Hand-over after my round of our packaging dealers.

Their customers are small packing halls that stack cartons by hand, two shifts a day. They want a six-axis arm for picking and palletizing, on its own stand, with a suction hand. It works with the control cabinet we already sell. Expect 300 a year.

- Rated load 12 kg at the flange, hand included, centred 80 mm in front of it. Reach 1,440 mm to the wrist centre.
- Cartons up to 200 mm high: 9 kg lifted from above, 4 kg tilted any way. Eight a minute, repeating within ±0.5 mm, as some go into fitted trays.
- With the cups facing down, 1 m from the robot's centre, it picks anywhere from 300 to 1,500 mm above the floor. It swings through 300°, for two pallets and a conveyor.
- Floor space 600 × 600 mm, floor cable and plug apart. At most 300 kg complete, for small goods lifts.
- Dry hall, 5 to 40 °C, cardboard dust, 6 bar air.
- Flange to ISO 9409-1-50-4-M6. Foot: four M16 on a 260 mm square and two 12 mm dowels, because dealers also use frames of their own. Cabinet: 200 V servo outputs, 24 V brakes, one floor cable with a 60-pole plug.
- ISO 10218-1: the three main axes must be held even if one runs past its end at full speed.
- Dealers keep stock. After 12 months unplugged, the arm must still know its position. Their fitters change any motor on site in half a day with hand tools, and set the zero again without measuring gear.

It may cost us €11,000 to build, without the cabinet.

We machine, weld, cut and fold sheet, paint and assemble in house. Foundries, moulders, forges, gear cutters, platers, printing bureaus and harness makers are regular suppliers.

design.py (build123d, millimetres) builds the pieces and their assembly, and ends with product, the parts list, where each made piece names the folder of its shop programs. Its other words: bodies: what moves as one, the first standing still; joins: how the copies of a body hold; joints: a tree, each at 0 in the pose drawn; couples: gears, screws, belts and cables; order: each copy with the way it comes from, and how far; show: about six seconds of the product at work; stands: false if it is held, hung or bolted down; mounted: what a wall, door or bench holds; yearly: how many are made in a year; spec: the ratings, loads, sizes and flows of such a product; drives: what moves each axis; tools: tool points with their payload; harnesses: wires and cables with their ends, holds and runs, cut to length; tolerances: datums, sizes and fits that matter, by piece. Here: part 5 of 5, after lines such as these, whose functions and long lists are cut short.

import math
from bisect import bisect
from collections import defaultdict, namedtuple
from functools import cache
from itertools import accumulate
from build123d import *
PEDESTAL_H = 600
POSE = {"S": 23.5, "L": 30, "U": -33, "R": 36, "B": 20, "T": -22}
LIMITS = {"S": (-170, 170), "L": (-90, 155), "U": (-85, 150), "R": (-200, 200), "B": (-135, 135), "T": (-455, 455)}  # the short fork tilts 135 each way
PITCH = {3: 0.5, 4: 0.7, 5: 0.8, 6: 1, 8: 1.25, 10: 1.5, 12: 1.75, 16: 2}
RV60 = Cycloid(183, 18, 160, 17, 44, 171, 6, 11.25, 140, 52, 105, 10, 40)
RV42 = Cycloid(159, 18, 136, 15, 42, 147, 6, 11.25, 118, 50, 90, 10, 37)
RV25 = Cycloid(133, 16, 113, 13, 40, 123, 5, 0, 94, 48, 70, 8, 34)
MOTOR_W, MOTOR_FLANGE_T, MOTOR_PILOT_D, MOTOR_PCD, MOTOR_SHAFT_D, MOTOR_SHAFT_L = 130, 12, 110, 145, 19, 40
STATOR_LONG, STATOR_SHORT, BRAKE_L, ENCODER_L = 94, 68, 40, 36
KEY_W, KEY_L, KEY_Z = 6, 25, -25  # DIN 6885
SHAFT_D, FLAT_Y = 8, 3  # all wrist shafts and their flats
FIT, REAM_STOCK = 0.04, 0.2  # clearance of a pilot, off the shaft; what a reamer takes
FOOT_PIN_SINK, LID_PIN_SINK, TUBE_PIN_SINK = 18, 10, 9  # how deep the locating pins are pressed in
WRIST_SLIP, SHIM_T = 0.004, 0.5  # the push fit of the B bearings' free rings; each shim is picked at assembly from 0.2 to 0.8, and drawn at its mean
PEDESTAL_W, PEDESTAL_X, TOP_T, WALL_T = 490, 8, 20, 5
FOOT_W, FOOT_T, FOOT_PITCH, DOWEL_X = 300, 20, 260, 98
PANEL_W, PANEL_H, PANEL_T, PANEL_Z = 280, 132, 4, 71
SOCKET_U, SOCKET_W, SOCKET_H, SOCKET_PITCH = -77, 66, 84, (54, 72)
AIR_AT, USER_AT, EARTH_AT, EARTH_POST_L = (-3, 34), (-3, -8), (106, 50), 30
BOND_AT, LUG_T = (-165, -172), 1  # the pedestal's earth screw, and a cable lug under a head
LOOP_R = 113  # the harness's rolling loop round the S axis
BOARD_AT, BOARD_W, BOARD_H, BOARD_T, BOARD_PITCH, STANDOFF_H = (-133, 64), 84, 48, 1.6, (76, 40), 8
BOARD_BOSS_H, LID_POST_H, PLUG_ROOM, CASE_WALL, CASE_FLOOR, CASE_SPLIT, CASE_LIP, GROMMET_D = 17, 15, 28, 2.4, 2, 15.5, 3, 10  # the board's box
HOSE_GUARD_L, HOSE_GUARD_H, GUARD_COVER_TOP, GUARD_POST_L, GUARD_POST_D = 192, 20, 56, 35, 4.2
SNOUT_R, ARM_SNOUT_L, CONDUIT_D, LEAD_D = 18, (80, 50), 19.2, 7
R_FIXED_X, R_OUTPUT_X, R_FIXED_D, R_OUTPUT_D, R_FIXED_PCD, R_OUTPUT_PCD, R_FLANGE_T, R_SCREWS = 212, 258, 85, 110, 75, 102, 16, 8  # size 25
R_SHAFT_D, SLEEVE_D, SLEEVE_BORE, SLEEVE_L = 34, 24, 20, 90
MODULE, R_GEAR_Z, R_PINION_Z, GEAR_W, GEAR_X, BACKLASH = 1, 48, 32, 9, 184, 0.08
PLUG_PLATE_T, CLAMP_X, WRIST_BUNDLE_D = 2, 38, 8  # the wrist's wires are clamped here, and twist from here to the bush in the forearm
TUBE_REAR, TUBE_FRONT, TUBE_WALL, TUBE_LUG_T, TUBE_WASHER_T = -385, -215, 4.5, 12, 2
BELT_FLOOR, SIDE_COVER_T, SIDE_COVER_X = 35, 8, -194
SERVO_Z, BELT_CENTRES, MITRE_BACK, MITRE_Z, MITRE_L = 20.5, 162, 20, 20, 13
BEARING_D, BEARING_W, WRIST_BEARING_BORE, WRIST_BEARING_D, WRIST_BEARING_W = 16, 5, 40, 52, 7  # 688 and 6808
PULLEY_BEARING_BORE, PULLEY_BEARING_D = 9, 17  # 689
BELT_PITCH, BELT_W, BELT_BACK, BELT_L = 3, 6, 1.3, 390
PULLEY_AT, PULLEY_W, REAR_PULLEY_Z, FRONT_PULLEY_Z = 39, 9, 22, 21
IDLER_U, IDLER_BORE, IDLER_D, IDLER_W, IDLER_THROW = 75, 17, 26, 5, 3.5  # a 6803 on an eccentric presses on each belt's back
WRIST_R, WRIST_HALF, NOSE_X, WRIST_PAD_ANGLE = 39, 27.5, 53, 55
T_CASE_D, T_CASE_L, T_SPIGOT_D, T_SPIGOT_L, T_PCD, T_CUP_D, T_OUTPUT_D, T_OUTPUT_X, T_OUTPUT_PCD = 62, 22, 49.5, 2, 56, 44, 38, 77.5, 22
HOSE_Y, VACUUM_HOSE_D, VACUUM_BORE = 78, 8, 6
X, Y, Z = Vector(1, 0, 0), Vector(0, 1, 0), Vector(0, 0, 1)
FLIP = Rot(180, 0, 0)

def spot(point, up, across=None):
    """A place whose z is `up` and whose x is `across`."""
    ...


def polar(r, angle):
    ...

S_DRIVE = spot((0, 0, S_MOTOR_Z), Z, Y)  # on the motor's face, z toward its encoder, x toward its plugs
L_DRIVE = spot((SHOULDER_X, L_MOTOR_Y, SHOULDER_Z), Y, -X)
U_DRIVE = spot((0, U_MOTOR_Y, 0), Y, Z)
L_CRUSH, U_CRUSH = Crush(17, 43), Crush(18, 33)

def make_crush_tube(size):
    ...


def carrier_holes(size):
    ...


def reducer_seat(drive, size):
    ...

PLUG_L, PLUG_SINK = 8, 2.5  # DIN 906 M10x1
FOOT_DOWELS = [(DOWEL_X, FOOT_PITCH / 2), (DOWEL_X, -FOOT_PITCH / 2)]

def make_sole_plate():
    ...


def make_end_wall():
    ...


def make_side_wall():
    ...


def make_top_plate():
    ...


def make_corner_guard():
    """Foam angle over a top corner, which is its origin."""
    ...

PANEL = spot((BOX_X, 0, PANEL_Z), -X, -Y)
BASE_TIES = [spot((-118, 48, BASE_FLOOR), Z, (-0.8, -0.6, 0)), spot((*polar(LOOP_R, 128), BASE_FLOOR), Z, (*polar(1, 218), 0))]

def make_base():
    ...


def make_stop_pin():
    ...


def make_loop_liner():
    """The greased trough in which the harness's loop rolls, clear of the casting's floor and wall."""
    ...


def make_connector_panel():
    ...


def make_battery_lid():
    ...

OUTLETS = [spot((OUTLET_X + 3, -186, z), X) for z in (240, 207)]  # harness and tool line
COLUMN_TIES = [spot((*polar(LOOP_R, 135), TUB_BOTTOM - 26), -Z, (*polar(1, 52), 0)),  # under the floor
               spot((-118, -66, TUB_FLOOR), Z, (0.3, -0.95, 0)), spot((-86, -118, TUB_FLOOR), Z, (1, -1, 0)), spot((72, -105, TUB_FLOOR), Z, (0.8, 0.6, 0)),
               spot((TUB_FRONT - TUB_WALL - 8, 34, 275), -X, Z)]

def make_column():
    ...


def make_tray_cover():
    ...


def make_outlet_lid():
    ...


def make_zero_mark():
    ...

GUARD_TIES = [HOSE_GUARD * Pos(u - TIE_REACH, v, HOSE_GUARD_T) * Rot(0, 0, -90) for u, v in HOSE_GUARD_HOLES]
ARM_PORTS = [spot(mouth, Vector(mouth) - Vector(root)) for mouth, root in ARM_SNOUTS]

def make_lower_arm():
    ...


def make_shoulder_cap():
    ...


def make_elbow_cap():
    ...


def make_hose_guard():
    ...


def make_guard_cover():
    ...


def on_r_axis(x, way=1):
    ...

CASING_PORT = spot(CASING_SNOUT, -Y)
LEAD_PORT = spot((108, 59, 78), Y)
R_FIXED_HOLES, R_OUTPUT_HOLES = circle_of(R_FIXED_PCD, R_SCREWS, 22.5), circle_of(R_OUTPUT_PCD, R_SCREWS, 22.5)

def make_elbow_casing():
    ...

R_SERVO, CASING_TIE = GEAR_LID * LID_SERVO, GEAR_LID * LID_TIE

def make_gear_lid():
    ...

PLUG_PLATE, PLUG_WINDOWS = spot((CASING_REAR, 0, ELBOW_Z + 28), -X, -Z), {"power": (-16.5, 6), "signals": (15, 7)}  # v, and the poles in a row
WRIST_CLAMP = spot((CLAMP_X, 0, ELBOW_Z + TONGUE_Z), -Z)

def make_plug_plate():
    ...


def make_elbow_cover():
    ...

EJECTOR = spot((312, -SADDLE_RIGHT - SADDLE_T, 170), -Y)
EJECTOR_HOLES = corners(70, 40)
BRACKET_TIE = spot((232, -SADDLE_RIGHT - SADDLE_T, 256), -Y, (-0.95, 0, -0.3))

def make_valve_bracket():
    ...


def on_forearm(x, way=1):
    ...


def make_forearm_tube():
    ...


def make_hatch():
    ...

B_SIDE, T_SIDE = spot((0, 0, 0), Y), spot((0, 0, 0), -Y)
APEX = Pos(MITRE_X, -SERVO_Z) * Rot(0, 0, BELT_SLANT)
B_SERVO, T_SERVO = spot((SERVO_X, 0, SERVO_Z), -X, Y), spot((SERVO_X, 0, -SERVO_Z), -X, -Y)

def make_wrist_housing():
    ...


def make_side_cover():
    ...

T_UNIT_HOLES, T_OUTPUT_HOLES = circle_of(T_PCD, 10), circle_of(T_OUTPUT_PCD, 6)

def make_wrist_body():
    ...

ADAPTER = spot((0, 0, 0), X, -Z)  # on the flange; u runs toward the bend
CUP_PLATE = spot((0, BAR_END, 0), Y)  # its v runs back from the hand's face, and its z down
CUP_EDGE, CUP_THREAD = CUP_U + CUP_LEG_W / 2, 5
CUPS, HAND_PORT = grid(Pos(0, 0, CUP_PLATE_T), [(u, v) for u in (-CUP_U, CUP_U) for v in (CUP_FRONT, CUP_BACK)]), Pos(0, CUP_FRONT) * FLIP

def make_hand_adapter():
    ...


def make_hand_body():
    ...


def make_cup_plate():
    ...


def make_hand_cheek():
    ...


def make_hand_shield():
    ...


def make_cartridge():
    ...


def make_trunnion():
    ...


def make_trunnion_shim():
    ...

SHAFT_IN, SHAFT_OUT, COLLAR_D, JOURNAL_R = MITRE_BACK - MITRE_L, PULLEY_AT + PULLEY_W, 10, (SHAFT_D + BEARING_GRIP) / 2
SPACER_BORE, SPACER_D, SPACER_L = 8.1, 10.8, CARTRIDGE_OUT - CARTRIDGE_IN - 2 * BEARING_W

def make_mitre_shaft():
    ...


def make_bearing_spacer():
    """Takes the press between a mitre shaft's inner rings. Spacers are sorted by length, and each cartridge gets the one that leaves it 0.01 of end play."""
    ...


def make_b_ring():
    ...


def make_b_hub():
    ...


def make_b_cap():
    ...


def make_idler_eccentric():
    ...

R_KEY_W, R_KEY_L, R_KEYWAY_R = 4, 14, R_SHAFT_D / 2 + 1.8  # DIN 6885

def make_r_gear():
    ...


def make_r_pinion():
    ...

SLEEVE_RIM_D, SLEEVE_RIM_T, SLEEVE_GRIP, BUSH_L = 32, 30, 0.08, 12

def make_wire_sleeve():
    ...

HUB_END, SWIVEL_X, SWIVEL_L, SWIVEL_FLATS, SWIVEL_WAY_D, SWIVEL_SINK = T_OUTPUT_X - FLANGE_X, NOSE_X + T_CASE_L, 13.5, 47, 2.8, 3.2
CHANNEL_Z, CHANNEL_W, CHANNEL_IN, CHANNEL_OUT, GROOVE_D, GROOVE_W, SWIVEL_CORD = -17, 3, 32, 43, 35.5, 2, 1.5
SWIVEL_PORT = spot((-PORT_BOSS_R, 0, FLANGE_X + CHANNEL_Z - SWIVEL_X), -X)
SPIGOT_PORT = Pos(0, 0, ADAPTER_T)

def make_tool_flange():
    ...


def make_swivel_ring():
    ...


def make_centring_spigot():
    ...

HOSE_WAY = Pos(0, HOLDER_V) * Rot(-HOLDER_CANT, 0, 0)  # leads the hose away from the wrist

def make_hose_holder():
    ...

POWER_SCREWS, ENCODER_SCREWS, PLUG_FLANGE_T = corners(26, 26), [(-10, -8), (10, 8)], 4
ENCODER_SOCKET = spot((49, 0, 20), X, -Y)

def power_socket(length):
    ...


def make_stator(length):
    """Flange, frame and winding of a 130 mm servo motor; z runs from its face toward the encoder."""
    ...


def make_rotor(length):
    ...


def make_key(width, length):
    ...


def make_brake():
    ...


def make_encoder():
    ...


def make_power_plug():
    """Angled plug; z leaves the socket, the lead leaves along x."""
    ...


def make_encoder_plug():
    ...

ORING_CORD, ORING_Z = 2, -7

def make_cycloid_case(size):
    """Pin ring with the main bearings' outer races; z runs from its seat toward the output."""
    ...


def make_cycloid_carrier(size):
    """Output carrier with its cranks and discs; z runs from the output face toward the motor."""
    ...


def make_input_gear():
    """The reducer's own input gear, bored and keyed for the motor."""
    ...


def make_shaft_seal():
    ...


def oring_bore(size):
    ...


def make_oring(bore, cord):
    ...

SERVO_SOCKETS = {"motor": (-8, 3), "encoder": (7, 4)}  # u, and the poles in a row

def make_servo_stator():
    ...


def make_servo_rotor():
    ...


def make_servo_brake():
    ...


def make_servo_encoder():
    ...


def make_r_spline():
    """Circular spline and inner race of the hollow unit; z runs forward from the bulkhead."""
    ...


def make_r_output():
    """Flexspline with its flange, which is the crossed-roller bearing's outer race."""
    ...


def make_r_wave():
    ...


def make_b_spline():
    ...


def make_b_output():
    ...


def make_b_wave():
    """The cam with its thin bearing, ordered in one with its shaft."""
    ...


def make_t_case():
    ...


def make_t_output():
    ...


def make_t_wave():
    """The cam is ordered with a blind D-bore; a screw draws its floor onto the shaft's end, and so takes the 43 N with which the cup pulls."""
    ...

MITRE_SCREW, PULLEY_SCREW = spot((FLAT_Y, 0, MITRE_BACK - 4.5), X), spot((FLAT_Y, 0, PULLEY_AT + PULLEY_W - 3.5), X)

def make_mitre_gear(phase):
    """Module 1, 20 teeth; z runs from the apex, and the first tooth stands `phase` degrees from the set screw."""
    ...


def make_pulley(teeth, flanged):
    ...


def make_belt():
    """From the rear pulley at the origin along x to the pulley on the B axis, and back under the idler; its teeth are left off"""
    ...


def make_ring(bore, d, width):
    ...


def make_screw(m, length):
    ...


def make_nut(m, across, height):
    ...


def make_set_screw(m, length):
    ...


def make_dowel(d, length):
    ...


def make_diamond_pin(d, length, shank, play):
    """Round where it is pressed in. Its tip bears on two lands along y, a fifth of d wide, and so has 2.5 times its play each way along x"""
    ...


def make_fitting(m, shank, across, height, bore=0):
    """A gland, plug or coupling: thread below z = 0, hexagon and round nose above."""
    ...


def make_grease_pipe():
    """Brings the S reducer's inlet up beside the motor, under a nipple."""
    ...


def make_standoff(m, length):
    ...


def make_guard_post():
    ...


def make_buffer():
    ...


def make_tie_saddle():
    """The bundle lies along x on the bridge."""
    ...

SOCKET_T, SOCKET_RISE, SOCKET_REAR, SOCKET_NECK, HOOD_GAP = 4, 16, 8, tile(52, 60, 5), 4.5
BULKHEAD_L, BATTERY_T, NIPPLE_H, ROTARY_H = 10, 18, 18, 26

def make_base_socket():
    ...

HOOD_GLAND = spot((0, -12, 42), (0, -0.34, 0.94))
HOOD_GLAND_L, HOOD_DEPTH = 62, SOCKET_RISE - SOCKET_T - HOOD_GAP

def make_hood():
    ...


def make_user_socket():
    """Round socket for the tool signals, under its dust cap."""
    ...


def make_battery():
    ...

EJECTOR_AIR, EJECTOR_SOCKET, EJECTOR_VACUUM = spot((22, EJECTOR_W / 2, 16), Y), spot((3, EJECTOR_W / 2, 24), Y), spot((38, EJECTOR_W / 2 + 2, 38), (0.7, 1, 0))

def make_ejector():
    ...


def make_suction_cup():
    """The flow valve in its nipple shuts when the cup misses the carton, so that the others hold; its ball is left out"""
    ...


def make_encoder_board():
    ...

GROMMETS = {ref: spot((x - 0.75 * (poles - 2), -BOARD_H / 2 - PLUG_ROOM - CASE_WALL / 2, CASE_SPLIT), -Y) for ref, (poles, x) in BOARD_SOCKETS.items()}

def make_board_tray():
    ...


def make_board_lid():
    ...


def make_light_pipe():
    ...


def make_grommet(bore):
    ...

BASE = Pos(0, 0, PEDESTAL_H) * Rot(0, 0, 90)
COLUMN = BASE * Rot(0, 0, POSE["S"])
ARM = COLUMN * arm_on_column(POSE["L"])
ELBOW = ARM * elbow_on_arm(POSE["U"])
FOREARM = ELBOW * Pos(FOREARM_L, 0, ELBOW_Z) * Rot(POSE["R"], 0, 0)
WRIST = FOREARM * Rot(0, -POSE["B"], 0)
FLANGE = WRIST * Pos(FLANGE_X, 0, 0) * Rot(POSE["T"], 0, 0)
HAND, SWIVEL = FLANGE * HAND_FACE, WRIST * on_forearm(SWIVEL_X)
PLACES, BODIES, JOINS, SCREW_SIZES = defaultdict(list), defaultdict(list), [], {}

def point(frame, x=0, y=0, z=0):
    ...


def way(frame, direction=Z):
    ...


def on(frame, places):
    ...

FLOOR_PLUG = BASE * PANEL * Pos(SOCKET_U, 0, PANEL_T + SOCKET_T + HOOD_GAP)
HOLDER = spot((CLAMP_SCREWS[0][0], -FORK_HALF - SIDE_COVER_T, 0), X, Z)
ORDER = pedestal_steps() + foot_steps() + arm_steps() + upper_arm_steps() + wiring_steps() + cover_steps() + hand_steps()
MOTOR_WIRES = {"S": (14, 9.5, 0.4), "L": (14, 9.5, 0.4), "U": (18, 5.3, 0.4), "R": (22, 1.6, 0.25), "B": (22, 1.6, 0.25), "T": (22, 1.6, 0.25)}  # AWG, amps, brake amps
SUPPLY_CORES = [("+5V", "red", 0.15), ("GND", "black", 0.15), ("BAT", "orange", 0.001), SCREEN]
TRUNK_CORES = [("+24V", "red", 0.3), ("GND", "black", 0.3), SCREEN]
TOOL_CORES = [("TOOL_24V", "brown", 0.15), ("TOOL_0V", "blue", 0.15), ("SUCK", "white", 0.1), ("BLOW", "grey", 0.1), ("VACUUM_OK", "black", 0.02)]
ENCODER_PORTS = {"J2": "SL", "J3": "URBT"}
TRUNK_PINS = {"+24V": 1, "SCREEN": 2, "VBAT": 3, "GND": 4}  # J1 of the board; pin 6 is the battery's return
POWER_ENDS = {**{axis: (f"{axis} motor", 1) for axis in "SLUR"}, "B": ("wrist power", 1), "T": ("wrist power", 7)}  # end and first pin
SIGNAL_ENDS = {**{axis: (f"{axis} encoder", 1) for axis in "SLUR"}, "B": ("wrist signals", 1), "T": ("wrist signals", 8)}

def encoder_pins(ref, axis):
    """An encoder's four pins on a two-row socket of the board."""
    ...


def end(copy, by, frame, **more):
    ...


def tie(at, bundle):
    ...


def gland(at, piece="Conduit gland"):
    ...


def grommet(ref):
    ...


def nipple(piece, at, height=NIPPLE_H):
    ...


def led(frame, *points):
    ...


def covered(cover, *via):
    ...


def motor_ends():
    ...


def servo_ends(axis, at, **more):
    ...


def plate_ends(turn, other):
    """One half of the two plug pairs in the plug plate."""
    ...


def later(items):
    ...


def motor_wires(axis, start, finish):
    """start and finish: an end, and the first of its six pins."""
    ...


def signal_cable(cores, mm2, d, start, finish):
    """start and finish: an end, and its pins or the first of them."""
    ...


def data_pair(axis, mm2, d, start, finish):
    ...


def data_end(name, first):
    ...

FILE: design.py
def arm_harness():
    """Its loop is tied into the base and under the column while the two are apart. The panel is wired while it is held off the box, and the rest once the arm stands."""
    inside, ejector = BASE * PANEL, ELBOW * EJECTOR
    rolling_loop = led(BASE, *[(*polar(LOOP_R, angle), z) for angle, z in ((100, 34), (70, 34), (42, 41), (24, 66), (20, 90), (24, 114), (42, 138), (70, 144), (102, 140), (132, 138))])
    return {
        "name": "Arm", "after": "Set screw M6x12-1",
        "ends": {"socket": end("Connector panel-1", "heavy-duty 60", inside * Pos(SOCKET_U, 0, PANEL_T - SOCKET_REAR) * FLIP, drawn="Base socket-1", amps=16),
                 "earth": end("Connector panel-1", "ring M4", inside * spot((*EARTH_AT, 0), -X, -Z)),
                 "air": end("Air inlet-1", "fitting", inside * Pos(*AIR_AT, PANEL_T - BULKHEAD_L) * FLIP),
                 "user": end("User socket-1", "solder", inside * Pos(*USER_AT, PANEL_T - BULKHEAD_L) * FLIP, pitch=2),
                 "battery": end("Battery-1", "JST XH 2", PLACES["Battery"][0] * Pos(-18, 0, BATTERY_T)),
                 **later({**{ref: {"board": "Encoder board-1", "ref": ref} for ref in ("J1", *ENCODER_PORTS)}, **motor_ends(),
                          **servo_ends("R", ELBOW * R_SERVO, fitted_in_place=True), **plate_ends(FLIP, "Wrist"),
                          "ejector air": end("Ejector-1", "fitting", ejector * EJECTOR_AIR), "valve": end("Ejector-1", "JST PA 5", ejector * EJECTOR_SOCKET)})},
        "holds": {**{name: tie(at, 16) for name, at in zip(("box", "loop foot", "loop head"), on(BASE, BASE_TIES) + on(COLUMN, COLUMN_TIES))},
                  **later({**{name: tie(COLUMN * at, d) for (name, d), at in zip((("tray", 18), ("outlets", 18), ("front", 11), ("wall", 11)), COLUMN_TIES[1:])},
                           "outlet": gland(COLUMN * OUTLETS[0]), "tool outlet": gland(COLUMN * OUTLETS[1]), "arm foot": gland(ARM * ARM_PORTS[0]), "arm head": gland(ARM * ARM_PORTS[1]),
                           "casing": gland(ELBOW * CASING_PORT), "U gland": gland(ELBOW * LEAD_PORT, "Lead gland"), "elbow": tie(ELBOW * CASING_TIE, 12),
                           **{f"{ref} grommet": grommet(ref) for ref in GROMMETS},
                           "guard foot": tie(ARM * GUARD_TIES[0], CONDUIT_D), "guard head": tie(ARM * GUARD_TIES[1], CONDUIT_D), "bracket": tie(ELBOW * BRACKET_TIE, CONDUIT_D)})},
        "runs": [["socket", 160, "box"], ["earth", 270, "box"], ["air", 175, "box"], ["user", 160, "box"], ["battery", 180, "box"],
                 covered("braid", "box", 66, "loop foot"), covered("sleeve", "loop foot", 530, *rolling_loop, "loop head"),
                 covered("braid", "loop head", 174, *led(COLUMN, (-106, 35, 152), (-112, -8, 190)), "tray", 64, "outlets"),
                 *[["tray", length, f"{ref} grommet", 21, ref] for ref, length in zip(GROMMETS, (128, 85, 90))],
                 covered("sleeve", "outlets", 180, "front", 200, "wall"),
                 covered("sleeve", "wall", 195, "S motor"), ["wall", 125, "S encoder"],
                 covered("sleeve", "wall", 270, *led(COLUMN, (108, 128, 385), (110, 75, 350)), "L motor"), ["wall", 220, "L encoder"],
                 ["outlets", 145, "outlet"],
                 covered("conduit 14", "outlet", 400, *led(COLUMN, (130, -195, 320)), "arm foot", 468, *led(ARM, (0, -150, 230), (-12, -133, 400)), "arm head"),
                 covered("conduit 14", "arm head", 450, *led(ARM, (100, -225, 600)), "casing"), covered("sleeve", "casing", 112, "elbow"),
                 *[covered("sleeve", "elbow", 225, *led(ELBOW, (135, -32, 222), (92, -36, 192), (32, -24, 180)), f"R {name}") for name in SERVO_SOCKETS],
                 covered("sleeve", "elbow", 320, *led(ELBOW, (156, 4, 236), (152, 36, 200), (152, 32, 140), (125, 5, 90)), "U gland"),
                 covered("sleeve", "U gland", 150, "U motor"), ["U gland", 135, "U encoder"],
                 ["elbow", 95, "wrist power"], ["elbow", 85, "wrist signals"],
                 ["outlets", 140, "tool outlet"],
                 covered("conduit 14", "tool outlet", 570, *led(COLUMN, (175, -195, 290)), *led(ARM, (45, -185, 80)), "guard foot", 132, "guard head",
                         580, *led(ARM, (0, -190, 470), (10, -165, 595)), "bracket"),
                 ["bracket", 135, "ejector air"], ["bracket", 120, "valve"]],
        "wires": [*(wire for k, axis in enumerate(MOTOR_WIRES) for wire in motor_wires(axis, ("socket", 6 * k + 1), POWER_ENDS[axis])),
                  ["PE", "socket.58", "earth.1", "2.5 mm2 green-yellow"],
                  ["VBAT", "battery.1", f"J1.{TRUNK_PINS['VBAT']}", "AWG24 red PTFE flex", 0.01], ["GND", "battery.2", "J1.6", "AWG24 black PTFE flex", 0.01]],
        "cables": [signal_cable(TRUNK_CORES, 0.14, 2.6, ("J1", [TRUNK_PINS[net] for net, *_ in TRUNK_CORES]), ("socket", 55)),
                   *(signal_cable(SUPPLY_CORES, 0.14, 2.6, (ref, encoder_pins(ref, axis)), SIGNAL_ENDS[axis]) for ref, axes in ENCODER_PORTS.items() for axis in axes),
                   *(data_pair(axis, 0.14, 2.4, ("socket", 37 + 3 * k), data_end(*SIGNAL_ENDS[axis])) for k, axis in enumerate(SIGNAL_ENDS)),
                   signal_cable(TOOL_CORES, 0.14, 3.6, ("user", 1), ("valve", 1)),
                   {"kind": "black PU hose", "d": 6, "from": "air", "to": "ejector air"}]}


def wrist_harness():
    """Plugged to the B and T motors before the tube goes on. Between clamp and bush its fine wires lie loose along the R axis, and twist 830 degrees a metre at most."""
    return {"name": "Wrist", "after": "Diamond pin 5x16-1",
            "ends": {**servo_ends("B", FOREARM * B_SERVO), **servo_ends("T", FOREARM * T_SERVO), **later(plate_ends(Pos(), "Arm"))},
            "holds": {"bush": {"by": "Cable bush-1", "at": point(PLACES["Cable bush"][0], z=BUSH_L / 2), "along": way(FOREARM, X), "after": "Cable bush-1"},
                      **later({"clamp": tie(ELBOW * WRIST_CLAMP, WRIST_BUNDLE_D)})},
            "runs": [*[[f"wrist {name}", 125, *led(ELBOW, (40, -v, 232), (14, -v / 2, 217), (26, 0, 201)), "clamp"] for name, (v, _) in PLUG_WINDOWS.items()],
                     ["clamp", 250, "bush"], *[["bush", 52, f"{axis} {name}"] for axis in "BT" for name in SERVO_SOCKETS]],
            "wires": [wire for axis in "BT" for wire in motor_wires(axis, POWER_ENDS[axis], (f"{axis} motor", 1))],
            "cables": [cable for axis in "BT" for cable in (signal_cable(SUPPLY_CORES, 0.08, 2.2, SIGNAL_ENDS[axis], (f"{axis} encoder", 1)),
                                                           data_pair(axis, 0.08, 2.2, data_end(*SIGNAL_ENDS[axis]), data_end(f"{axis} encoder", 1)))]}


def vacuum_hose():
    """At 10 Nl/min a cup, hoses and swivel lose 11 kPa. The rotary fitting lets the hose's end turn, so that B does not wring it."""
    return {"name": "Vacuum hose",
            "ends": {"ejector": end("Ejector-1", "fitting", ELBOW * EJECTOR * EJECTOR_VACUUM), "swivel": nipple("Rotary fitting", SWIVEL * SWIVEL_PORT, ROTARY_H)},
            "holds": {"wrist": {"by": "Hose holder-1", "at": point(FOREARM * HOLDER * HOSE_WAY), "along": way(FOREARM * HOLDER * HOSE_WAY)}},
            "runs": [covered("conduit 14", "ejector", 700, *led(FOREARM, (-275, -25, 135), (-200, 85, 150), (-140, 100, 100), (-150, 10, 72), (-125, -60, 32)), "wrist"),
                     covered("conduit 12", "wrist", 360, *led(FOREARM, (40, -125, -35), (100, -150, -10), (85, -105, 30)), "swivel")],
            "cables": [{"kind": "black PU hose", "d": VACUUM_HOSE_D, "from": "ejector", "to": "swivel"}]}


def hand_hose():
    return {"name": "Hand hose", "ends": {"flange": nipple("Tube nipple M10", FLANGE * ADAPTER * SPIGOT_PORT), "hand": nipple("Tube nipple M10", HAND * CUP_PLATE * HAND_PORT)},
            "runs": [["flange", 140, "hand"]], "cables": [{"kind": "black PU hose", "d": VACUUM_HOSE_D, "from": "flange", "to": "hand"}]}


def floor_cable():
    return {"name": "Floor cable",
            "ends": {"robot": end("Base socket-1", "heavy-duty 60", FLOOR_PLUG * HOOD_GLAND * Pos(0, 0, HOOD_GLAND_L), drawn="Floor plug-1", amps=16),
                     "cabinet": {"by": "open", "at": point(BASE, -700, -SOCKET_U, 14 - PEDESTAL_H), "out": way(BASE, X)}},
            "runs": [["robot", 825, *led(BASE, (-440, -SOCKET_U, -120), (-470, -SOCKET_U, -420)), "cabinet"]],
            "cables": [{"kind": "black hybrid robot cable, ready-made", "d": 24, "from": "robot", "to": "cabinet", "amps": 9.5}]}


def earth_lead():
    return {"name": "Earth lead",
            "ends": {"panel": end("Earth post-1", "ring M4", BASE * PANEL * spot((*EARTH_AT, PANEL_T + EARTH_POST_L), (1, -0.3, 0), Z)),
                     "pedestal": end("Top plate-1", "ring M4", BASE * spot((*BOND_AT, 0), (-1, -0.6, 0), Z))},
            "runs": [["panel", 195, "pedestal"]], "wires": [["PE", "panel.1", "pedestal.1", "2.5 mm2 green-yellow"]]}


HARNESSES = [arm_harness(), wrist_harness(), vacuum_hose(), hand_hose(), floor_cable(), earth_lead()]

# ================================================================ the product
def copies(piece, shape):
    return [at * shape for at in PLACES[piece]]


if __name__ == "__main__":
    assembly = Compound(children=[
        *copies("Sole plate", make_sole_plate()),  # Sole plate
        *copies("End wall", make_end_wall()),  # End wall
        *copies("Side wall", make_side_wall()),  # Side wall
        *copies("Top plate", make_top_plate()),  # Top plate
        *copies("Base", make_base()),  # Base
        *copies("Stop pin", make_stop_pin()),  # Stop pin
        *copies("Loop liner", make_loop_liner()),  # Loop liner
        *copies("Connector panel", make_connector_panel()),  # Connector panel
        *copies("Battery lid", make_battery_lid()),  # Battery lid
        *copies("Column", make_column()),  # Column
        *copies("Tray cover", make_tray_cover()),  # Tray cover
        *copies("Outlet lid", make_outlet_lid()),  # Outlet lid
        *copies("Zero mark", make_zero_mark()),  # Zero mark
        *copies("L crush tube", make_crush_tube(L_CRUSH)),  # L crush tube
        *copies("U crush tube", make_crush_tube(U_CRUSH)),  # U crush tube
        *copies("Lower arm", make_lower_arm()),  # Lower arm
        *copies("Shoulder cap", make_shoulder_cap()),  # Shoulder cap
        *copies("Elbow cap", make_elbow_cap()),  # Elbow cap
        *copies("Hose guard", make_hose_guard()),  # Hose guard
        *copies("Guard cover", make_guard_cover()),  # Guard cover
        *copies("Elbow casing", make_elbow_casing()),  # Elbow casing
        *copies("Elbow cover", make_elbow_cover()),  # Elbow cover
        *copies("Gear lid", make_gear_lid()),  # Gear lid
        *copies("Plug plate", make_plug_plate()),  # Plug plate
        *copies("Valve bracket", make_valve_bracket()),  # Valve bracket
        *copies("R gear", make_r_gear()),  # R gear
        *copies("R pinion", make_r_pinion()),  # R pinion
        *copies("Wire sleeve", make_wire_sleeve()),  # Wire sleeve
        *copies("Forearm tube", make_forearm_tube()),  # Forearm tube
        *copies("Hatch", make_hatch()),  # Hatch
        *copies("Wrist housing", make_wrist_housing()),  # Wrist housing
        *copies("Side cover", make_side_cover()),  # Side cover
        *copies("Wrist body", make_wrist_body()),  # Wrist body
        *copies("Cartridge", make_cartridge()),  # Cartridge
        *copies("Trunnion", make_trunnion()),  # Trunnion
        *copies("Mitre shaft", make_mitre_shaft()),  # Mitre shaft
        *copies("Bearing spacer", make_bearing_spacer()),  # Bearing spacer
        *copies("Trunnion shim", make_trunnion_shim()),  # Trunnion shim
        *copies("B ring", make_b_ring()),  # B ring
        *copies("B hub", make_b_hub()),  # B hub
        *copies("B cap", make_b_cap()),  # B cap
        *copies("Idler eccentric", make_idler_eccentric()),  # Idler eccentric
        *copies("Tool flange", make_tool_flange()),  # Tool flange
        *copies("Swivel ring", make_swivel_ring()),  # Swivel ring
        *copies("Hose holder", make_hose_holder()),  # Hose holder
        *copies("Hand adapter", make_hand_adapter()),  # Hand adapter
        *copies("Centring spigot", make_centring_spigot()),  # Centring spigot
        *copies("Hand body", make_hand_body()),  # Hand body
        *copies("Cup plate", make_cup_plate()),  # Cup plate
        *copies("Hand cheek", make_hand_cheek()),  # Hand cheek
        *copies("Hand shield", make_hand_shield()),  # Hand shield
        *copies("Encoder board", make_encoder_board()),  # Encoder board
        *copies("Board tray", make_board_tray()),  # Board tray
        *copies("Board lid", make_board_lid()),  # Board lid
        *copies("Main motor stator", make_stator(STATOR_LONG)),  # Main motor stator
        *copies("Main motor rotor", make_rotor(STATOR_LONG)),  # Main motor rotor
        *copies("Main motor brake", make_brake()),  # Main motor brake
        *copies("Main motor encoder", make_encoder()),  # Main motor encoder
        *copies("Elbow motor stator", make_stator(STATOR_SHORT)),  # Elbow motor stator
        *copies("Elbow motor rotor", make_rotor(STATOR_SHORT)),  # Elbow motor rotor
        *copies("Elbow motor brake", make_brake()),  # Elbow motor brake
        *copies("Elbow motor encoder", make_encoder()),  # Elbow motor encoder
        *copies("S reducer case", make_cycloid_case(RV42)),  # S reducer case
        *copies("S reducer carrier", make_cycloid_carrier(RV42)),  # S reducer carrier
        *copies("S input gear", make_input_gear()),  # S input gear
        *copies("L reducer case", make_cycloid_case(RV60)),  # L reducer case
        *copies("L reducer carrier", make_cycloid_carrier(RV60)),  # L reducer carrier
        *copies("L input gear", make_input_gear()),  # L input gear
        *copies("U reducer case", make_cycloid_case(RV25)),  # U reducer case
        *copies("U reducer carrier", make_cycloid_carrier(RV25)),  # U reducer carrier
        *copies("U input gear", make_input_gear()),  # U input gear
        *copies("Wrist motor stator", make_servo_stator()),  # Wrist motor stator
        *copies("Wrist motor rotor", make_servo_rotor()),  # Wrist motor rotor
        *copies("Wrist motor brake", make_servo_brake()),  # Wrist motor brake
        *copies("Wrist motor encoder", make_servo_encoder()),  # Wrist motor encoder
        *copies("R circular spline", make_r_spline()),  # R circular spline
        *copies("R flexspline", make_r_output()),  # R flexspline
        *copies("R wave generator", make_r_wave()),  # R wave generator
        *copies("B circular spline", make_b_spline()),  # B circular spline
        *copies("B flexspline", make_b_output()),  # B flexspline
        *copies("B wave generator", make_b_wave()),  # B wave generator
        *copies("T reducer case", make_t_case()),  # T reducer case
        *copies("T flexspline", make_t_output()),  # T flexspline
        *copies("T wave generator", make_t_wave()),  # T wave generator
        *copies("Driving mitre", make_mitre_gear(0)),  # Driving mitre
        *copies("Driven mitre", make_mitre_gear(180 / MITRE_Z)),  # Driven mitre
        *copies("Rear pulley", make_pulley(REAR_PULLEY_Z, True)),  # Rear pulley
        *copies("Front pulley", make_pulley(FRONT_PULLEY_Z, False)),  # Front pulley
        *copies("Belt", make_belt()),  # Belt
        *copies("Bearing 688 outer", make_ring(11.05, BEARING_D, BEARING_W)),  # Bearing 688 outer
        *copies("Bearing 688 inner", make_ring(SHAFT_D, 11, BEARING_W)),  # Bearing 688 inner
        *copies("Bearing 689 outer", make_ring(12.05, PULLEY_BEARING_D, BEARING_W)),  # Bearing 689 outer
        *copies("Bearing 689 inner", make_ring(PULLEY_BEARING_BORE, 12, BEARING_W)),  # Bearing 689 inner
        *copies("Bearing 6808 outer", make_ring(45.05, WRIST_BEARING_D, WRIST_BEARING_W)),  # Bearing 6808 outer
        *copies("Bearing 6808 inner", make_ring(WRIST_BEARING_BORE, 45, WRIST_BEARING_W)),  # Bearing 6808 inner
        *copies("Bearing 6803 outer", make_ring(20.05, IDLER_D, IDLER_W)),  # Bearing 6803 outer
        *copies("Bearing 6803 inner", make_ring(IDLER_BORE, 20, IDLER_W)),  # Bearing 6803 inner
        *copies("Shaft seal", make_shaft_seal()),  # Shaft seal
        *copies("O-ring 157", make_oring(oring_bore(RV60), ORING_CORD)),  # O-ring 157
        *copies("O-ring 133", make_oring(oring_bore(RV42), ORING_CORD)),  # O-ring 133
        *copies("O-ring 110", make_oring(oring_bore(RV25), ORING_CORD)),  # O-ring 110
        *copies("O-ring 35", make_oring(35, SWIVEL_CORD)),  # O-ring 35
        *copies("O-ring 9.5", make_oring(9.5, SWIVEL_CORD)),  # O-ring 9.5
        *copies("Key", make_key(KEY_W, KEY_L)),  # Key
        *copies("R key", make_key(R_KEY_W, R_KEY_L)),  # R key
        *copies("Mitre shim", make_ring(SPACER_BORE, COLLAR_D, SHIM_T)),  # Mitre shim
        *copies("Cap shim", make_ring(13.5, BEARING_D - 0.1, SHIM_T)),  # Cap shim
        *copies("Dowel 12x32", make_dowel(12, 32)),  # Dowel 12x32
        *copies("Dowel 8x16", make_dowel(8, 16)),  # Dowel 8x16
        *copies("Dowel 6x12", make_dowel(6, 12)),  # Dowel 6x12
        *copies("Dowel 5x16", make_dowel(5, 16)),  # Dowel 5x16
        *copies("Diamond pin 12x32", make_diamond_pin(12, 32, FOOT_PIN_SINK, FIT)),  # Diamond pin 12x32
        *copies("Diamond pin 8x16", make_diamond_pin(8, 16, LID_PIN_SINK, FIT / 2)),  # Diamond pin 8x16
        *copies("Diamond pin 5x16", make_diamond_pin(5, 16, TUBE_PIN_SINK, FIT / 2)),  # Diamond pin 5x16
        *copies("Set screw M3x4", make_set_screw(3, 4)),  # Set screw M3x4
        *copies("Set screw M4x6", make_set_screw(4, 6)),  # Set screw M4x6
        *copies("Set screw M6x12", make_set_screw(6, 12)),  # Set screw M6x12
        *copies("Nut M4", make_nut(4, 7, 3.2)),  # Nut M4
        *copies("Washer M16", make_ring(17, 30, 3)),  # Washer M16
        *copies("Thick washer M5", make_ring(5.3, 15, TUBE_WASHER_T)),  # Thick washer M5
        *copies("Standoff", make_standoff(3, STANDOFF_H)),  # Standoff
        *copies("Lid post", make_standoff(3, LID_POST_H)),  # Lid post
        *copies("Earth post", make_standoff(4, EARTH_POST_L)),  # Earth post
        *copies("Light pipe", make_light_pipe()),  # Light pipe
        *copies("Grommet 4", make_grommet(4)),  # Grommet 4
        *copies("Grommet 5", make_grommet(5)),  # Grommet 5
        *copies("Grommet 6", make_grommet(6)),  # Grommet 6
        *copies("Guard post", make_guard_post()),  # Guard post
        *copies("Buffer", make_buffer()),  # Buffer
        *copies("Corner guard", make_corner_guard()),  # Corner guard
        *copies("Grease plug", make_fitting(10, 7, 13, 4)),  # Grease plug
        *copies("Grease pipe", make_grease_pipe()),  # Grease pipe
        *copies("Taper plug", make_set_screw(10, PLUG_L)),  # Taper plug
        *copies("Sealing washer", make_ring(5.1, 9, 1)),  # Sealing washer
        *copies("Gallery plug", make_set_screw(8, 4)),  # Gallery plug

        *copies("Cable bush", make_ring(8, SLEEVE_BORE + 1.4, BUSH_L)),  # Cable bush
        *copies("Tie saddle", make_tie_saddle()),  # Tie saddle
        *copies("Conduit gland", make_fitting(25, 10, 27, 20, CONDUIT_D)),  # Conduit gland
        *copies("Lead gland", make_fitting(16, 8, 19, 16, LEAD_D)),  # Lead gland
        *copies("Power plug", make_power_plug()),  # Power plug
        *copies("Encoder plug", make_encoder_plug()),  # Encoder plug
        *copies("Base socket", make_base_socket()),  # Base socket
        *copies("Floor plug", make_hood()),  # Floor plug
        *copies("Air inlet", make_fitting(14, BULKHEAD_L, 22, 24, 4)),  # Air inlet
        *copies("User socket", make_user_socket()),  # User socket
        *copies("Battery", make_battery()),  # Battery
        *copies("Ejector", make_ejector()),  # Ejector
        *copies("Tube nipple M10", make_fitting(10, 6, 14, NIPPLE_H, VACUUM_BORE)),  # Tube nipple M10
        *copies("Rotary fitting", make_fitting(10, 6, 15, ROTARY_H, VACUUM_BORE)),  # Rotary fitting
        *copies("Suction cup", make_suction_cup()),  # Suction cup
        *copies("Zinc screw M3x6", make_screw(3, 6)),  # Zinc screw M3x6
        *copies("Screw M3x8", make_screw(3, 8)),  # Screw M3x8
        *copies("Painted screw M3x10", make_screw(3, 10)),  # Painted screw M3x10
        *copies("Zinc screw M3x10", make_screw(3, 10)),  # Zinc screw M3x10
        *copies("Screw M3x12", make_screw(3, 12)),  # Screw M3x12
        *copies("Screw M3x16", make_screw(3, 16)),  # Screw M3x16
        *copies("Screw M3x25", make_screw(3, 25)),  # Screw M3x25
        *copies("Screw M3x30", make_screw(3, 30)),  # Screw M3x30
        *copies("Screw M3x40", make_screw(3, 40)),  # Screw M3x40
        *copies("Zinc screw M4x6", make_screw(4, 6)),  # Zinc screw M4x6
        *copies("Painted screw M4x8", make_screw(4, 8)),  # Painted screw M4x8
        *copies("Zinc screw M4x8", make_screw(4, 8)),  # Zinc screw M4x8
        *copies("Painted screw M4x10", make_screw(4, 10)),  # Painted screw M4x10
        *copies("Screw M4x10", make_screw(4, 10)),  # Screw M4x10
        *copies("Zinc screw M4x10", make_screw(4, 10)),  # Zinc screw M4x10
        *copies("Screw M4x12", make_screw(4, 12)),  # Screw M4x12
        *copies("Screw M4x16", make_screw(4, 16)),  # Screw M4x16
        *copies("Screw M4x20", make_screw(4, 20)),  # Screw M4x20
        *copies("Screw M4x25", make_screw(4, 25)),  # Screw M4x25
        *copies("Zinc screw M5x8", make_screw(5, 8)),  # Zinc screw M5x8
        *copies("Painted screw M5x10", make_screw(5, 10)),  # Painted screw M5x10
        *copies("Zinc screw M5x12", make_screw(5, 12)),  # Zinc screw M5x12
        *copies("Screw M5x25", make_screw(5, 25)),  # Screw M5x25
        *copies("Screw M5x40", make_screw(5, 40)),  # Screw M5x40
        *copies("Screw M6x12", make_screw(6, 12)),  # Screw M6x12
        *copies("Screw M6x30", make_screw(6, 30)),  # Screw M6x30
        *copies("Screw M8x8", make_screw(8, 8)),  # Screw M8x8
        *copies("Screw M8x16", make_screw(8, 16)),  # Screw M8x16
        *copies("Screw M8x25", make_screw(8, 25)),  # Screw M8x25
        *copies("Zinc screw M8x25", make_screw(8, 25)),  # Zinc screw M8x25
        *copies("Screw M10x30", make_screw(10, 30)),  # Screw M10x30
        *copies("Screw M10x35", make_screw(10, 35)),  # Screw M10x35
        *copies("Screw M16x40", make_screw(16, 40)),  # Screw M16x40
    ])

ORANGE, GREY, PEDESTAL_GREY, BLACK, MOTOR_BLACK = "#fa9208 paint", "#6f7277 paint", "#8d8e96 paint", "#1b1b1d paint", "#141416 paint"
BLACK_ANODISED = "#1b1b1d anodised"
SCREW_FINISH = {"Screw": "blackened steel", "Zinc screw": "zinc steel", "Painted screw": ORANGE}
IRON, S235, C45, CRMO, STAINLESS, POM, ABS = "ductile iron", "mild steel S235", "steel C45", "alloy steel 42CrMo4", "stainless steel 304", "acetal (POM)", "ABS"
S355, PA12, HDPE = "structural steel S355", "PA12", "HDPE"
A356, A380, AL5052, AL6061 = "aluminium A356", "aluminium A380", "aluminium 5052-H32", "aluminium 6061-T6"
MAIN_MOTOR = "AC servo motor 200 V 1800 W at 3000 rpm, 5.73 Nm, 17.2 peak, to 5000 rpm, with 24 V brake and absolute encoder"
ELBOW_MOTOR = "AC servo motor 200 V 1000 W at 3000 rpm, 3.18 Nm, 9.55 peak, to 5000 rpm, with 24 V brake and absolute encoder"
WRIST_MOTOR = "AC servo motor 200 V 150 W at 3000 rpm, 0.477 Nm, 1.67 peak, to 6000 rpm, with shaft seal, 24 V brake and absolute encoder"
RATIO = {"S": 105, "L": 121, "U": 107.66, "R": 50, "B": 80, "T": 50}
# The reducers are drawn to their catalogue outlines, without their teeth
REDUCERS = {axis: f"{kind}, {RATIO[axis]}:1{', with output bearing and seal' * (axis != 'B')}" for axis, kind in (
    ("S", "cycloidal reducer size 42N"), ("L", "cycloidal reducer size 60N"), ("U", "cycloidal reducer size 25N"),
    ("R", "hollow strain wave reducer size 25"), ("B", "flat strain wave reducer set size 20"), ("T", "flat strain wave reducer size 17"))}


def made(folder, material, finish):
    return {"folder": folder, "material": material, "finish": finish}


def bought(name, finish, grams, threaded=(), material=C45):
    return {"bought": name, "finish": finish, "material": material, "grams": grams, **({"threads": threaded} if threaded else {})}


def threads(m, spots, z0, z1):
    return [{"male": False, "d": m, "pitch": PITCH[m], "from": [u, v, z0], "to": [u, v, z1]} for u, v in spots]


def stud(m, length, pitch=0):
    return [{"male": True, "d": m, "pitch": pitch or PITCH[m], "from": [0, 0, 0], "to": [0, 0, -length]}]


def cross_thread(at, length):
    return [{"male": False, "d": 3, "pitch": PITCH[3], "from": point(at, z=length), "to": point(at, z=0.5)}]


def socket_threads(at, spots):
    return [{"male": False, "d": 3, "pitch": PITCH[3], "from": point(at, u, v), "to": point(at, u, v, -7)} for u, v in spots]


def hinge(name, parent, body, frame, direction=Z):
    travel = {"range": [limit - POSE[name] for limit in LIMITS[name]]} if name in LIMITS else {}
    return {"name": name, "type": "hinge", "on": parent, "moves": body, "at": point(frame), "axis": way(frame, direction), **travel}


def spindle(name, parent, frame):
    return hinge(name, parent, name, frame)


def couple(follows, drive, ratio, follower, driver, **how):
    return {"follows": follows, "drive": drive, **({"ratio": ratio} if ratio else {}), "between": [follower, driver], **how}


def servo_drive(joint, motor, copy, rated, peak, speed, **more):
    return {"joint": joint, "by": [f"{motor} stator-{copy}", f"{motor} rotor-{copy}"], "rated": rated, "peak": peak, "speed": speed, "brake": True, **more}


def vacuum_way(port, mouth, bore):
    return {"of": "air", "bar": 0.75, "in": point(mouth, z=5), "out": point(port, z=5), "bore": bore}  # 0.75 bar below the air outside


def move(seconds, **angles):
    return {"move": {axis: angle - POSE[axis] for axis, angle in angles.items()}, "seconds": seconds}


product = {
    "name": "Six-axis picking and palletizing robot, 12 kg, 1440 mm",
    "yearly": 300,
    "pieces": {
        "Sole plate": made("sole_plate", S235, PEDESTAL_GREY),
        "End wall": made("end_wall", S235, PEDESTAL_GREY),
        "Side wall": made("side_wall", S235, PEDESTAL_GREY),
        "Top plate": made("top_plate", S235, PEDESTAL_GREY),
        "Base": made("base", IRON, GREY),
        "Stop pin": made("stop_pin", S355, "blackened steel"),
        "Loop liner": made("loop_liner", HDPE, "white plastic"),
        "Connector panel": made("connector_panel", S235, "zinc steel"),
        "Battery lid": made("battery_lid", S235, "zinc steel"),
        "Column": made("column", IRON, ORANGE),
        "Tray cover": made("tray_cover", S235, ORANGE),
        "Outlet lid": made("outlet_lid", S235, ORANGE),
        "Zero mark": made("zero_mark", STAINLESS, "stainless steel"),
        "L crush tube": made("l_crush_tube", S235, "blackened steel"),
        "U crush tube": made("u_crush_tube", S235, "blackened steel"),
        "Lower arm": made("lower_arm", IRON, ORANGE),
        "Shoulder cap": made("shoulder_cap", AL5052, ORANGE),
        "Elbow cap": made("elbow_cap", AL5052, ORANGE),
        "Hose guard": made("hose_guard", S235, ORANGE),
        "Guard cover": made("guard_cover", S235, ORANGE),
        "Elbow casing": made("elbow_casing", A356, ORANGE),
        "Elbow cover": made("elbow_cover", ABS, ORANGE),
        "Gear lid": made("gear_lid", AL6061, "aluminium"),
        "Plug plate": made("plug_plate", S235, "zinc steel"),
        "Valve bracket": made("valve_bracket", AL5052, BLACK),
        "R gear": made("r_gear", CRMO, "steel"),
        "R pinion": made("r_pinion", CRMO, "steel"),
        "Wire sleeve": made("wire_sleeve", POM, "white plastic"),
        "Forearm tube": made("forearm_tube", A356, ORANGE),
        "Hatch": made("hatch", AL5052, ORANGE),
        "Wrist housing": made("wrist_housing", A356, ORANGE),
        "Side cover": made("side_cover", AL6061, ORANGE),
        "Wrist body": made("wrist_body", AL6061, ORANGE),
        "Cartridge": made("cartridge", C45, "steel"),
        "Trunnion": made("trunnion", C45, "steel"),
        "Mitre shaft": made("mitre_shaft", CRMO, "steel"),
        "Bearing spacer": made("bearing_spacer", C45, "steel"),
        "Trunnion shim": made("trunnion_shim", STAINLESS, "stainless steel"),
        "B ring": made("b_ring", C45, "steel"),
        "B hub": made("b_hub", C45, "steel"),
        "B cap": made("b_cap", C45, "steel"),
        "Idler eccentric": made("idler_eccentric", C45, "steel"),
        "Tool flange": made("tool_flange", C45, "blackened steel"),
        "Swivel ring": made("swivel_ring", AL6061, BLACK_ANODISED),
        "Hose holder": made("hose_holder", POM, "white plastic"),
        "Hand adapter": made("hand_adapter", S355, BLACK),
        "Centring spigot": made("centring_spigot", C45, "blackened steel"),
        "Hand body": made("hand_body", AL6061, BLACK),
        "Cup plate": made("cup_plate", AL6061, BLACK),
        "Hand cheek": made("hand_cheek", AL5052, BLACK),
        "Hand shield": made("hand_shield", STAINLESS, "stainless steel"),
        "Encoder board": made("encoder_board", "FR4", "green plastic"),
        "Board tray": made("board_tray", PA12, "black plastic"),
        "Board lid": made("board_lid", PA12, "black plastic"),
        "Main motor stator": bought(MAIN_MOTOR, MOTOR_BLACK, 3900, socket_threads(power_socket(STATOR_LONG), POWER_SCREWS)),
        "Main motor rotor": bought(MAIN_MOTOR, "steel", 1700, threads(5, [(0, 0)], -MOTOR_SHAFT_L, 16 - MOTOR_SHAFT_L)),
        "Main motor brake": bought(MAIN_MOTOR, MOTOR_BLACK, 1650),
        "Main motor encoder": bought(MAIN_MOTOR, "black plastic", 250, socket_threads(ENCODER_SOCKET, ENCODER_SCREWS)),
        "Elbow motor stator": bought(ELBOW_MOTOR, MOTOR_BLACK, 2900, socket_threads(power_socket(STATOR_SHORT), POWER_SCREWS)),
        "Elbow motor rotor": bought(ELBOW_MOTOR, "steel", 1250, threads(5, [(0, 0)], -MOTOR_SHAFT_L, 16 - MOTOR_SHAFT_L)),
        "Elbow motor brake": bought(ELBOW_MOTOR, MOTOR_BLACK, 1650),
        "Elbow motor encoder": bought(ELBOW_MOTOR, "black plastic", 250, socket_threads(ENCODER_SOCKET, ENCODER_SCREWS)),
        "S reducer case": bought(REDUCERS["S"], ORANGE, 2300),
        "S reducer carrier": bought(REDUCERS["S"], "steel", 4000, threads(RV42.carrier_m, carrier_holes(RV42), 0, 20)),
        "S input gear": bought(REDUCERS["S"], "steel", 200),
        "L reducer case": bought(REDUCERS["L"], ORANGE, 3200),
        "L reducer carrier": bought(REDUCERS["L"], "steel", 5700, threads(RV60.carrier_m, carrier_holes(RV60), 0, 20)),
        "L input gear": bought(REDUCERS["L"], "steel", 200),
        "U reducer case": bought(REDUCERS["U"], ORANGE, 1400),
        "U reducer carrier": bought(REDUCERS["U"], "steel", 2400, threads(RV25.carrier_m, carrier_holes(RV25), 0, 20)),
        "U input gear": bought(REDUCERS["U"], "steel", 200),
        "Wrist motor stator": bought(WRIST_MOTOR, MOTOR_BLACK, 400),
        "Wrist motor rotor": bought(WRIST_MOTOR, "steel", 130),
        "Wrist motor brake": bought(WRIST_MOTOR, MOTOR_BLACK, 230),
        "Wrist motor encoder": bought(WRIST_MOTOR, "black plastic", 40),
        "R circular spline": bought(REDUCERS["R"], "steel", 560, threads(4, R_FIXED_HOLES, 0, 10)),
        "R flexspline": bought(REDUCERS["R"], "steel", 620),
        "R wave generator": bought(REDUCERS["R"], "steel", 260),
        "B circular spline": bought(REDUCERS["B"], "steel", 70),
        "B flexspline": bought(REDUCERS["B"], "steel", 15),
        "B wave generator": bought(REDUCERS["B"], "steel", 60),
        "T reducer case": bought(REDUCERS["T"], "blackened steel", 270),
        "T flexspline": bought(REDUCERS["T"], "steel", 130, threads(4, T_OUTPUT_HOLES, T_OUTPUT_X, T_OUTPUT_X - 10)),
        "T wave generator": bought(REDUCERS["T"], "steel", 60),
        "Driving mitre": bought("driving mitre gear, module 1, 20 teeth, hardened, D-bore 8", "steel", 15, cross_thread(MITRE_SCREW, 4.5)),
        "Driven mitre": bought("driven mitre gear, module 1, 20 teeth, hardened, D-bore 8", "steel", 15, cross_thread(MITRE_SCREW, 4.5)),
        "Rear pulley": bought(f"timing pulley {REAR_PULLEY_Z}-3M-6, flanged, D-bore 8", "aluminium", 7, cross_thread(PULLEY_SCREW, 5.5), AL6061),
        "Front pulley": bought(f"timing pulley {FRONT_PULLEY_Z}-3M-6, plain, D-bore 8", "aluminium", 4, cross_thread(PULLEY_SCREW, 5), AL6061),
        "Belt": bought(f"timing belt {BELT_L}-3M-6", "black rubber", 6, material="rubber CR"),
        "Bearing 688 outer": bought("ball bearing 688-2RS C3, 8 x 16 x 5", "steel", 3),
        "Bearing 688 inner": bought("ball bearing 688-2RS C3, 8 x 16 x 5", "steel", 1.5),
        "Bearing 689 outer": bought("ball bearing 689-2RS C3, 9 x 17 x 5", "steel", 3),
        "Bearing 689 inner": bought("ball bearing 689-2RS C3, 9 x 17 x 5", "steel", 1.5),
        "Bearing 6808 outer": bought("ball bearing 6808-2RS C3, 40 x 52 x 7", "steel", 21),
        "Bearing 6808 inner": bought("ball bearing 6808-2RS C3, 40 x 52 x 7", "steel", 12),
        "Bearing 6803 outer": bought("ball bearing 6803-2Z C3, 17 x 26 x 5", "steel", 5),
        "Bearing 6803 inner": bought("ball bearing 6803-2Z C3, 17 x 26 x 5", "steel", 3),
        "Shaft seal": bought("radial shaft seal 30 x 45 x 7", "black rubber", 10, material="rubber FKM"),
        "O-ring 157": {"bought": f"ORING {oring_bore(RV60)}x{ORING_CORD}"},
        "O-ring 133": {"bought": f"ORING {oring_bore(RV42)}x{ORING_CORD}"},
        "O-ring 110": {"bought": f"ORING {oring_bore(RV25)}x{ORING_CORD}"},
        "O-ring 35": {"bought": f"ORING 35x{SWIVEL_CORD}"},
        "O-ring 9.5": {"bought": f"ORING 9.5x{SWIVEL_CORD}"},
        "Key": bought("parallel key DIN 6885 A 6 x 6 x 25", "steel", 7),
        "R key": bought("parallel key DIN 6885 A 4 x 4 x 14", "steel", 1.7),
        "Mitre shim": bought("precision shim ring 8 x 10, 0.2 to 0.8 thick", "steel", 0.1),
        "Cap shim": bought("precision shim ring 13.5 x 16, 0.2 to 0.8 thick", "steel", 0.2),
        "Dowel 12x32": {"bought": "ISO2338 12x32"},
        "Dowel 8x16": {"bought": "ISO2338 8x16"},
        "Dowel 6x12": {"bought": "ISO2338 6x12"},
        "Dowel 5x16": {"bought": "ISO2338 5x16"},
        "Diamond pin 12x32": bought("diamond locating pin 12 x 32, hardened, shank s6, tip e7", "steel", 23),
        "Diamond pin 8x16": bought("diamond locating pin 8 x 16, hardened, shank s6, tip f7", "steel", 5.4),
        "Diamond pin 5x16": bought("diamond locating pin 5 x 16, hardened, shank s6, tip f7", "steel", 2),
        "Set screw M3x4": {"bought": "ISO4026 M3x4"},
        "Set screw M4x6": {"bought": "ISO4026 M4x6"},
        "Set screw M6x12": {"bought": "ISO4026 M6x12"},
        "Nut M4": {"bought": "ISO4032 M4"},
        "Washer M16": {"bought": "ISO7089 M16"},
        "Thick washer M5": bought("thick washer DIN 7349, 5.3 x 15 x 2, 300 HV", "zinc steel", 2.4),
        "Standoff": bought("hexagon spacer M3 x 8, male and female", "brass", 2, stud(3, 6) + threads(3, [(0, 0)], STANDOFF_H, 1), "brass C360"),
        "Lid post": bought("hexagon spacer M3 x 15, male and female", "brass", 3, stud(3, 6) + threads(3, [(0, 0)], LID_POST_H, 1), "brass C360"),
        "Earth post": bought("hexagon spacer M4 x 30, male and female", "zinc steel", 9, stud(4, 8) + threads(4, [(0, 0)], EARTH_POST_L, EARTH_POST_L - 12)),
        "Light pipe": bought("panel light pipe 3 x 16, sealed in with clear silicone", "clear", 0.15, material="PC"),
        "Grommet 4": bought("slit grommet for a 10 mm hole, bore 4", "black rubber", 0.7, material="rubber NBR"),
        "Grommet 5": bought("slit grommet for a 10 mm hole, bore 5", "black rubber", 0.6, material="rubber NBR"),
        "Grommet 6": bought("slit grommet for a 10 mm hole, bore 6", "black rubber", 0.6, material="rubber NBR"),
        "Guard post": bought("knurled press-in standoff M3 x 35", "zinc steel", 5, threads(3, [(0, 0)], GUARD_POST_L, GUARD_POST_L - 10)),
        "Buffer": bought("polyurethane stop buffer 20 x 6 with M6 stud", "black rubber", 8, stud(6, 10), "TPU"),
        "Corner guard": bought("self-adhesive foam corner guard", "#f2dc0a plastic", 12, material="foam"),
        "Grease plug": bought("screw plug M10x1 with sealing ring", ORANGE, 8, stud(10, 7, 1)),
        "Grease pipe": bought("grease nipple DIN 71412 on an extension M10x1, with thread sealant", "brass", 50, stud(10, PLUG_L, 1), "brass C360"),
        "Taper plug": bought("taper screw plug DIN 906 M10x1, with thread sealant", ORANGE, 4, stud(10, PLUG_L, 1)),
        "Sealing washer": bought("copper sealing washer 5 x 9 x 1", "copper", 0.4, material="copper"),
        "Gallery plug": bought("screw plug M8x1, with thread sealant", "blackened steel", 1.4, stud(8, 4, 1)),
        "Cable bush": bought("slit cable bush 20 x 8", "black rubber", 4, material="rubber NBR"),
        "Tie saddle": bought("screw-on cable tie saddle", "black plastic", 2, material="PA6"),
        "Conduit gland": bought("conduit gland M25", "black plastic", 14, stud(25, 10, 1.5), "PA6"),
        "Lead gland": bought("cable gland M16, two-hole insert", "black plastic", 7, stud(16, 8, 1.5), "PA6"),
        "Power plug": bought("angled servo power plug, 6 poles, 20 A, screwed flange", "black plastic", 40, material="PA6"),
        "Encoder plug": bought("angled encoder plug, 8 poles, screwed flange", "black plastic", 15, material="PA6"),
        "Base socket": bought("heavy-duty bulkhead socket, 60 poles, power contacts 16 A, 400 V", "aluminium", 260, material=A380),
        "Floor plug": bought("heavy-duty hood with M32 gland, 60 poles, power contacts 16 A, 400 V", "aluminium", 480, material=A380),
        "Air inlet": bought("bulkhead union M14x1 for 6 mm tube", "brass", 45, stud(14, BULKHEAD_L, 1), "brass C360"),
        "User socket": bought("round tool signal socket, 5 poles, with dust cap", "black rubber", 50, stud(20, BULKHEAD_L, 1), "PA6"),
        "Battery": bought("encoder battery pack, 3.6 V 2.4 Ah primary, fused, with lead", "blue plastic", 45, material="PVC"),
        "Ejector": bought("multi-stage vacuum ejector, -75 kPa, 42 Nl/min at -61 kPa, with suction and blow-off valves, non-return valve and vacuum switch, 24 V 3 W",
                          "black plastic", 560, threads(4, EJECTOR_HOLES, 0, 10), AL6061),
        "Tube nipple M10": bought(f"push-in fitting M10x1 with sealing ring, for {VACUUM_HOSE_D} mm tube", "zinc steel", 14, stud(10, 6, 1), "brass C360"),
        "Rotary fitting": bought(f"rotary push-in fitting M10x1 with sealing ring, for {VACUUM_HOSE_D} mm tube and vacuum", "zinc steel", 24, stud(10, 6, 1), "brass C360"),
        "Suction cup": bought("bellows suction cup 60 mm with M10x1 nipple and flow valve, shuts at 22 Nl/min", "black rubber", 46, stud(10, CUP_THREAD, 1), "rubber NBR"),
        **{piece: {"bought": f"ISO4762 M{m}x{length}", "finish": SCREW_FINISH[kind]} for piece, (m, length, kind) in SCREW_SIZES.items()},
    },
    "bodies": dict(BODIES),
    "joins": JOINS,
    "joints": [
        hinge("S", "base", "column", COLUMN * reducer_seat(S_DRIVE, RV42), -Z),
        hinge("L", "column", "arm", COLUMN * reducer_seat(L_DRIVE, RV60), -Z),
        hinge("U", "arm", "elbow", ELBOW * reducer_seat(U_DRIVE, RV25)),
        hinge("R", "elbow", "forearm", ELBOW * on_r_axis(R_OUTPUT_X - R_FLANGE_T)),
        hinge("B", "forearm", "wrist", WRIST, -Y),
        hinge("T", "wrist", "flange", WRIST * on_forearm(NOSE_X + T_CASE_L / 2)),
        spindle("S rotor", "column", COLUMN * S_DRIVE), spindle("L rotor", "column", COLUMN * L_DRIVE), spindle("U rotor", "elbow", ELBOW * U_DRIVE),
        spindle("R input", "elbow", ELBOW * on_r_axis(R_FIXED_X)), spindle("R rotor", "elbow", ELBOW * R_SERVO),
        spindle("B input", "forearm", FOREARM * B_SIDE * Pos(0, 0, BELT_FLOOR)), spindle("B shaft", "forearm", FOREARM * B_SIDE * APEX * Pos(0, 0, BELT_FLOOR)),
        spindle("B rotor", "forearm", FOREARM * B_SERVO),
        spindle("T input", "wrist", WRIST * on_forearm(BELT_FLOOR)),
        # The cross shaft runs in the forearm's trunnion; its angle is counted from the wrist, and the controller takes out what B adds to T
        spindle("T cross shaft", "wrist", FOREARM * T_SIDE * Pos(0, 0, BELT_FLOOR)),
        spindle("T shaft", "forearm", FOREARM * T_SIDE * APEX * Pos(0, 0, BELT_FLOOR)), spindle("T rotor", "forearm", FOREARM * T_SERVO),
        *[spindle(f"{axis} idler", "forearm", at) for axis, at in zip("BT", PLACES["Bearing 6803 outer"])],
    ],
    "couples": [
        couple("S rotor", "S", -RATIO["S"], "S input gear-1", "S reducer carrier-1", unit=True),
        couple("L rotor", "L", RATIO["L"], "L input gear-1", "L reducer carrier-1", unit=True),
        couple("U rotor", "U", RATIO["U"], "U input gear-1", "U reducer carrier-1", unit=True),
        couple("R input", "R", -RATIO["R"], "R wave generator-1", "R flexspline-1", unit=True),
        couple("R rotor", "R input", R_GEAR_Z / R_PINION_Z, "R pinion-1", "R gear-1"),
        couple("B input", "B", RATIO["B"], "B wave generator-1", "B flexspline-1", unit=True),
        couple("B shaft", "B input", 0, "Rear pulley-1", "Front pulley-1", belt="Belt-1"),
        couple("B rotor", "B shaft", -1, "Driving mitre-2", "Driven mitre-2"),
        couple("T input", "T", -RATIO["T"], "T wave generator-1", "T flexspline-1", unit=True),
        couple("T cross shaft", "T input", -1, "Driving mitre-1", "Driven mitre-1"),
        couple("T shaft", "T cross shaft", 0, "Rear pulley-2", "Front pulley-2", belt="Belt-2"),
        couple("T rotor", "T shaft", -1, "Driving mitre-3", "Driven mitre-3"),
        couple("B idler", "B shaft", 0, "Bearing 6803 outer-1", "Rear pulley-1", belt="Belt-1", crossed=True),  # the idlers run on the backs of open belts
        couple("T idler", "T shaft", 0, "Bearing 6803 outer-2", "Rear pulley-2", belt="Belt-2", crossed=True),
    ],
    # No torque is more than the reducer's rating, or than motor x ratio x efficiency (0.8 cycloidal, 0.73 wrist).
    "drives": [
        servo_drive("S", "Main motor", 1, 412, 1029, 260), servo_drive("L", "Main motor", 2, 520, 1370, 230), servo_drive("U", "Elbow motor", 1, 245, 612, 260),
        servo_drive("R", "Wrist motor", 3, 26, 90, 470), servo_drive("B", "Wrist motor", 1, 24, 51, 470), servo_drive("T", "Wrist motor", 2, 11, 23, 700, **{"with": "B"}),
    ],
    # With the hand on, the controller's tool zone holds B within 125 degrees.
    "tools": [{"on": "Tool flange-1", "at": point(FLANGE), "payload_kg": 12}],
    # With these positions the foot's pin holes differ in distance by about 0.07, and the diamond pin has 0.1 of room each way.
    "tolerances": {piece: {"features": [{"at": [x, y, thickness / 2], "size": "H7", "position": zone} for x, y in FOOT_DOWELS]}
                   for piece, thickness, zone in (("Top plate", TOP_T, 0.08), ("Base", FOOT_T, 0.05))},
    "harnesses": HARNESSES,
    "order": ORDER,
    "show": [move(1, L=14, U=-25, R=40, B=-4, T=-36), move(1.5, S=75, L=20, U=-5, R=0, B=-20, T=0), move(1, L=48, U=-17, B=20),
             move(1, L=5, U=0, B=-40), move(1.5, S=-100, R=-30, B=-60, T=150), move(1.5, **POSE)],
    "stands": False,
    "mounted": ["Sole plate-1"],
    "spec": {"grams": 253000, "mates": [["Tool flange-1", "PCD 50"]],
             "flows": [vacuum_way(SWIVEL * SWIVEL_PORT, FLANGE * ADAPTER * SPIGOT_PORT, SWIVEL_WAY_D), vacuum_way(*on(HAND * CUP_PLATE, (HAND_PORT, CUPS[1])), 3)]},
}
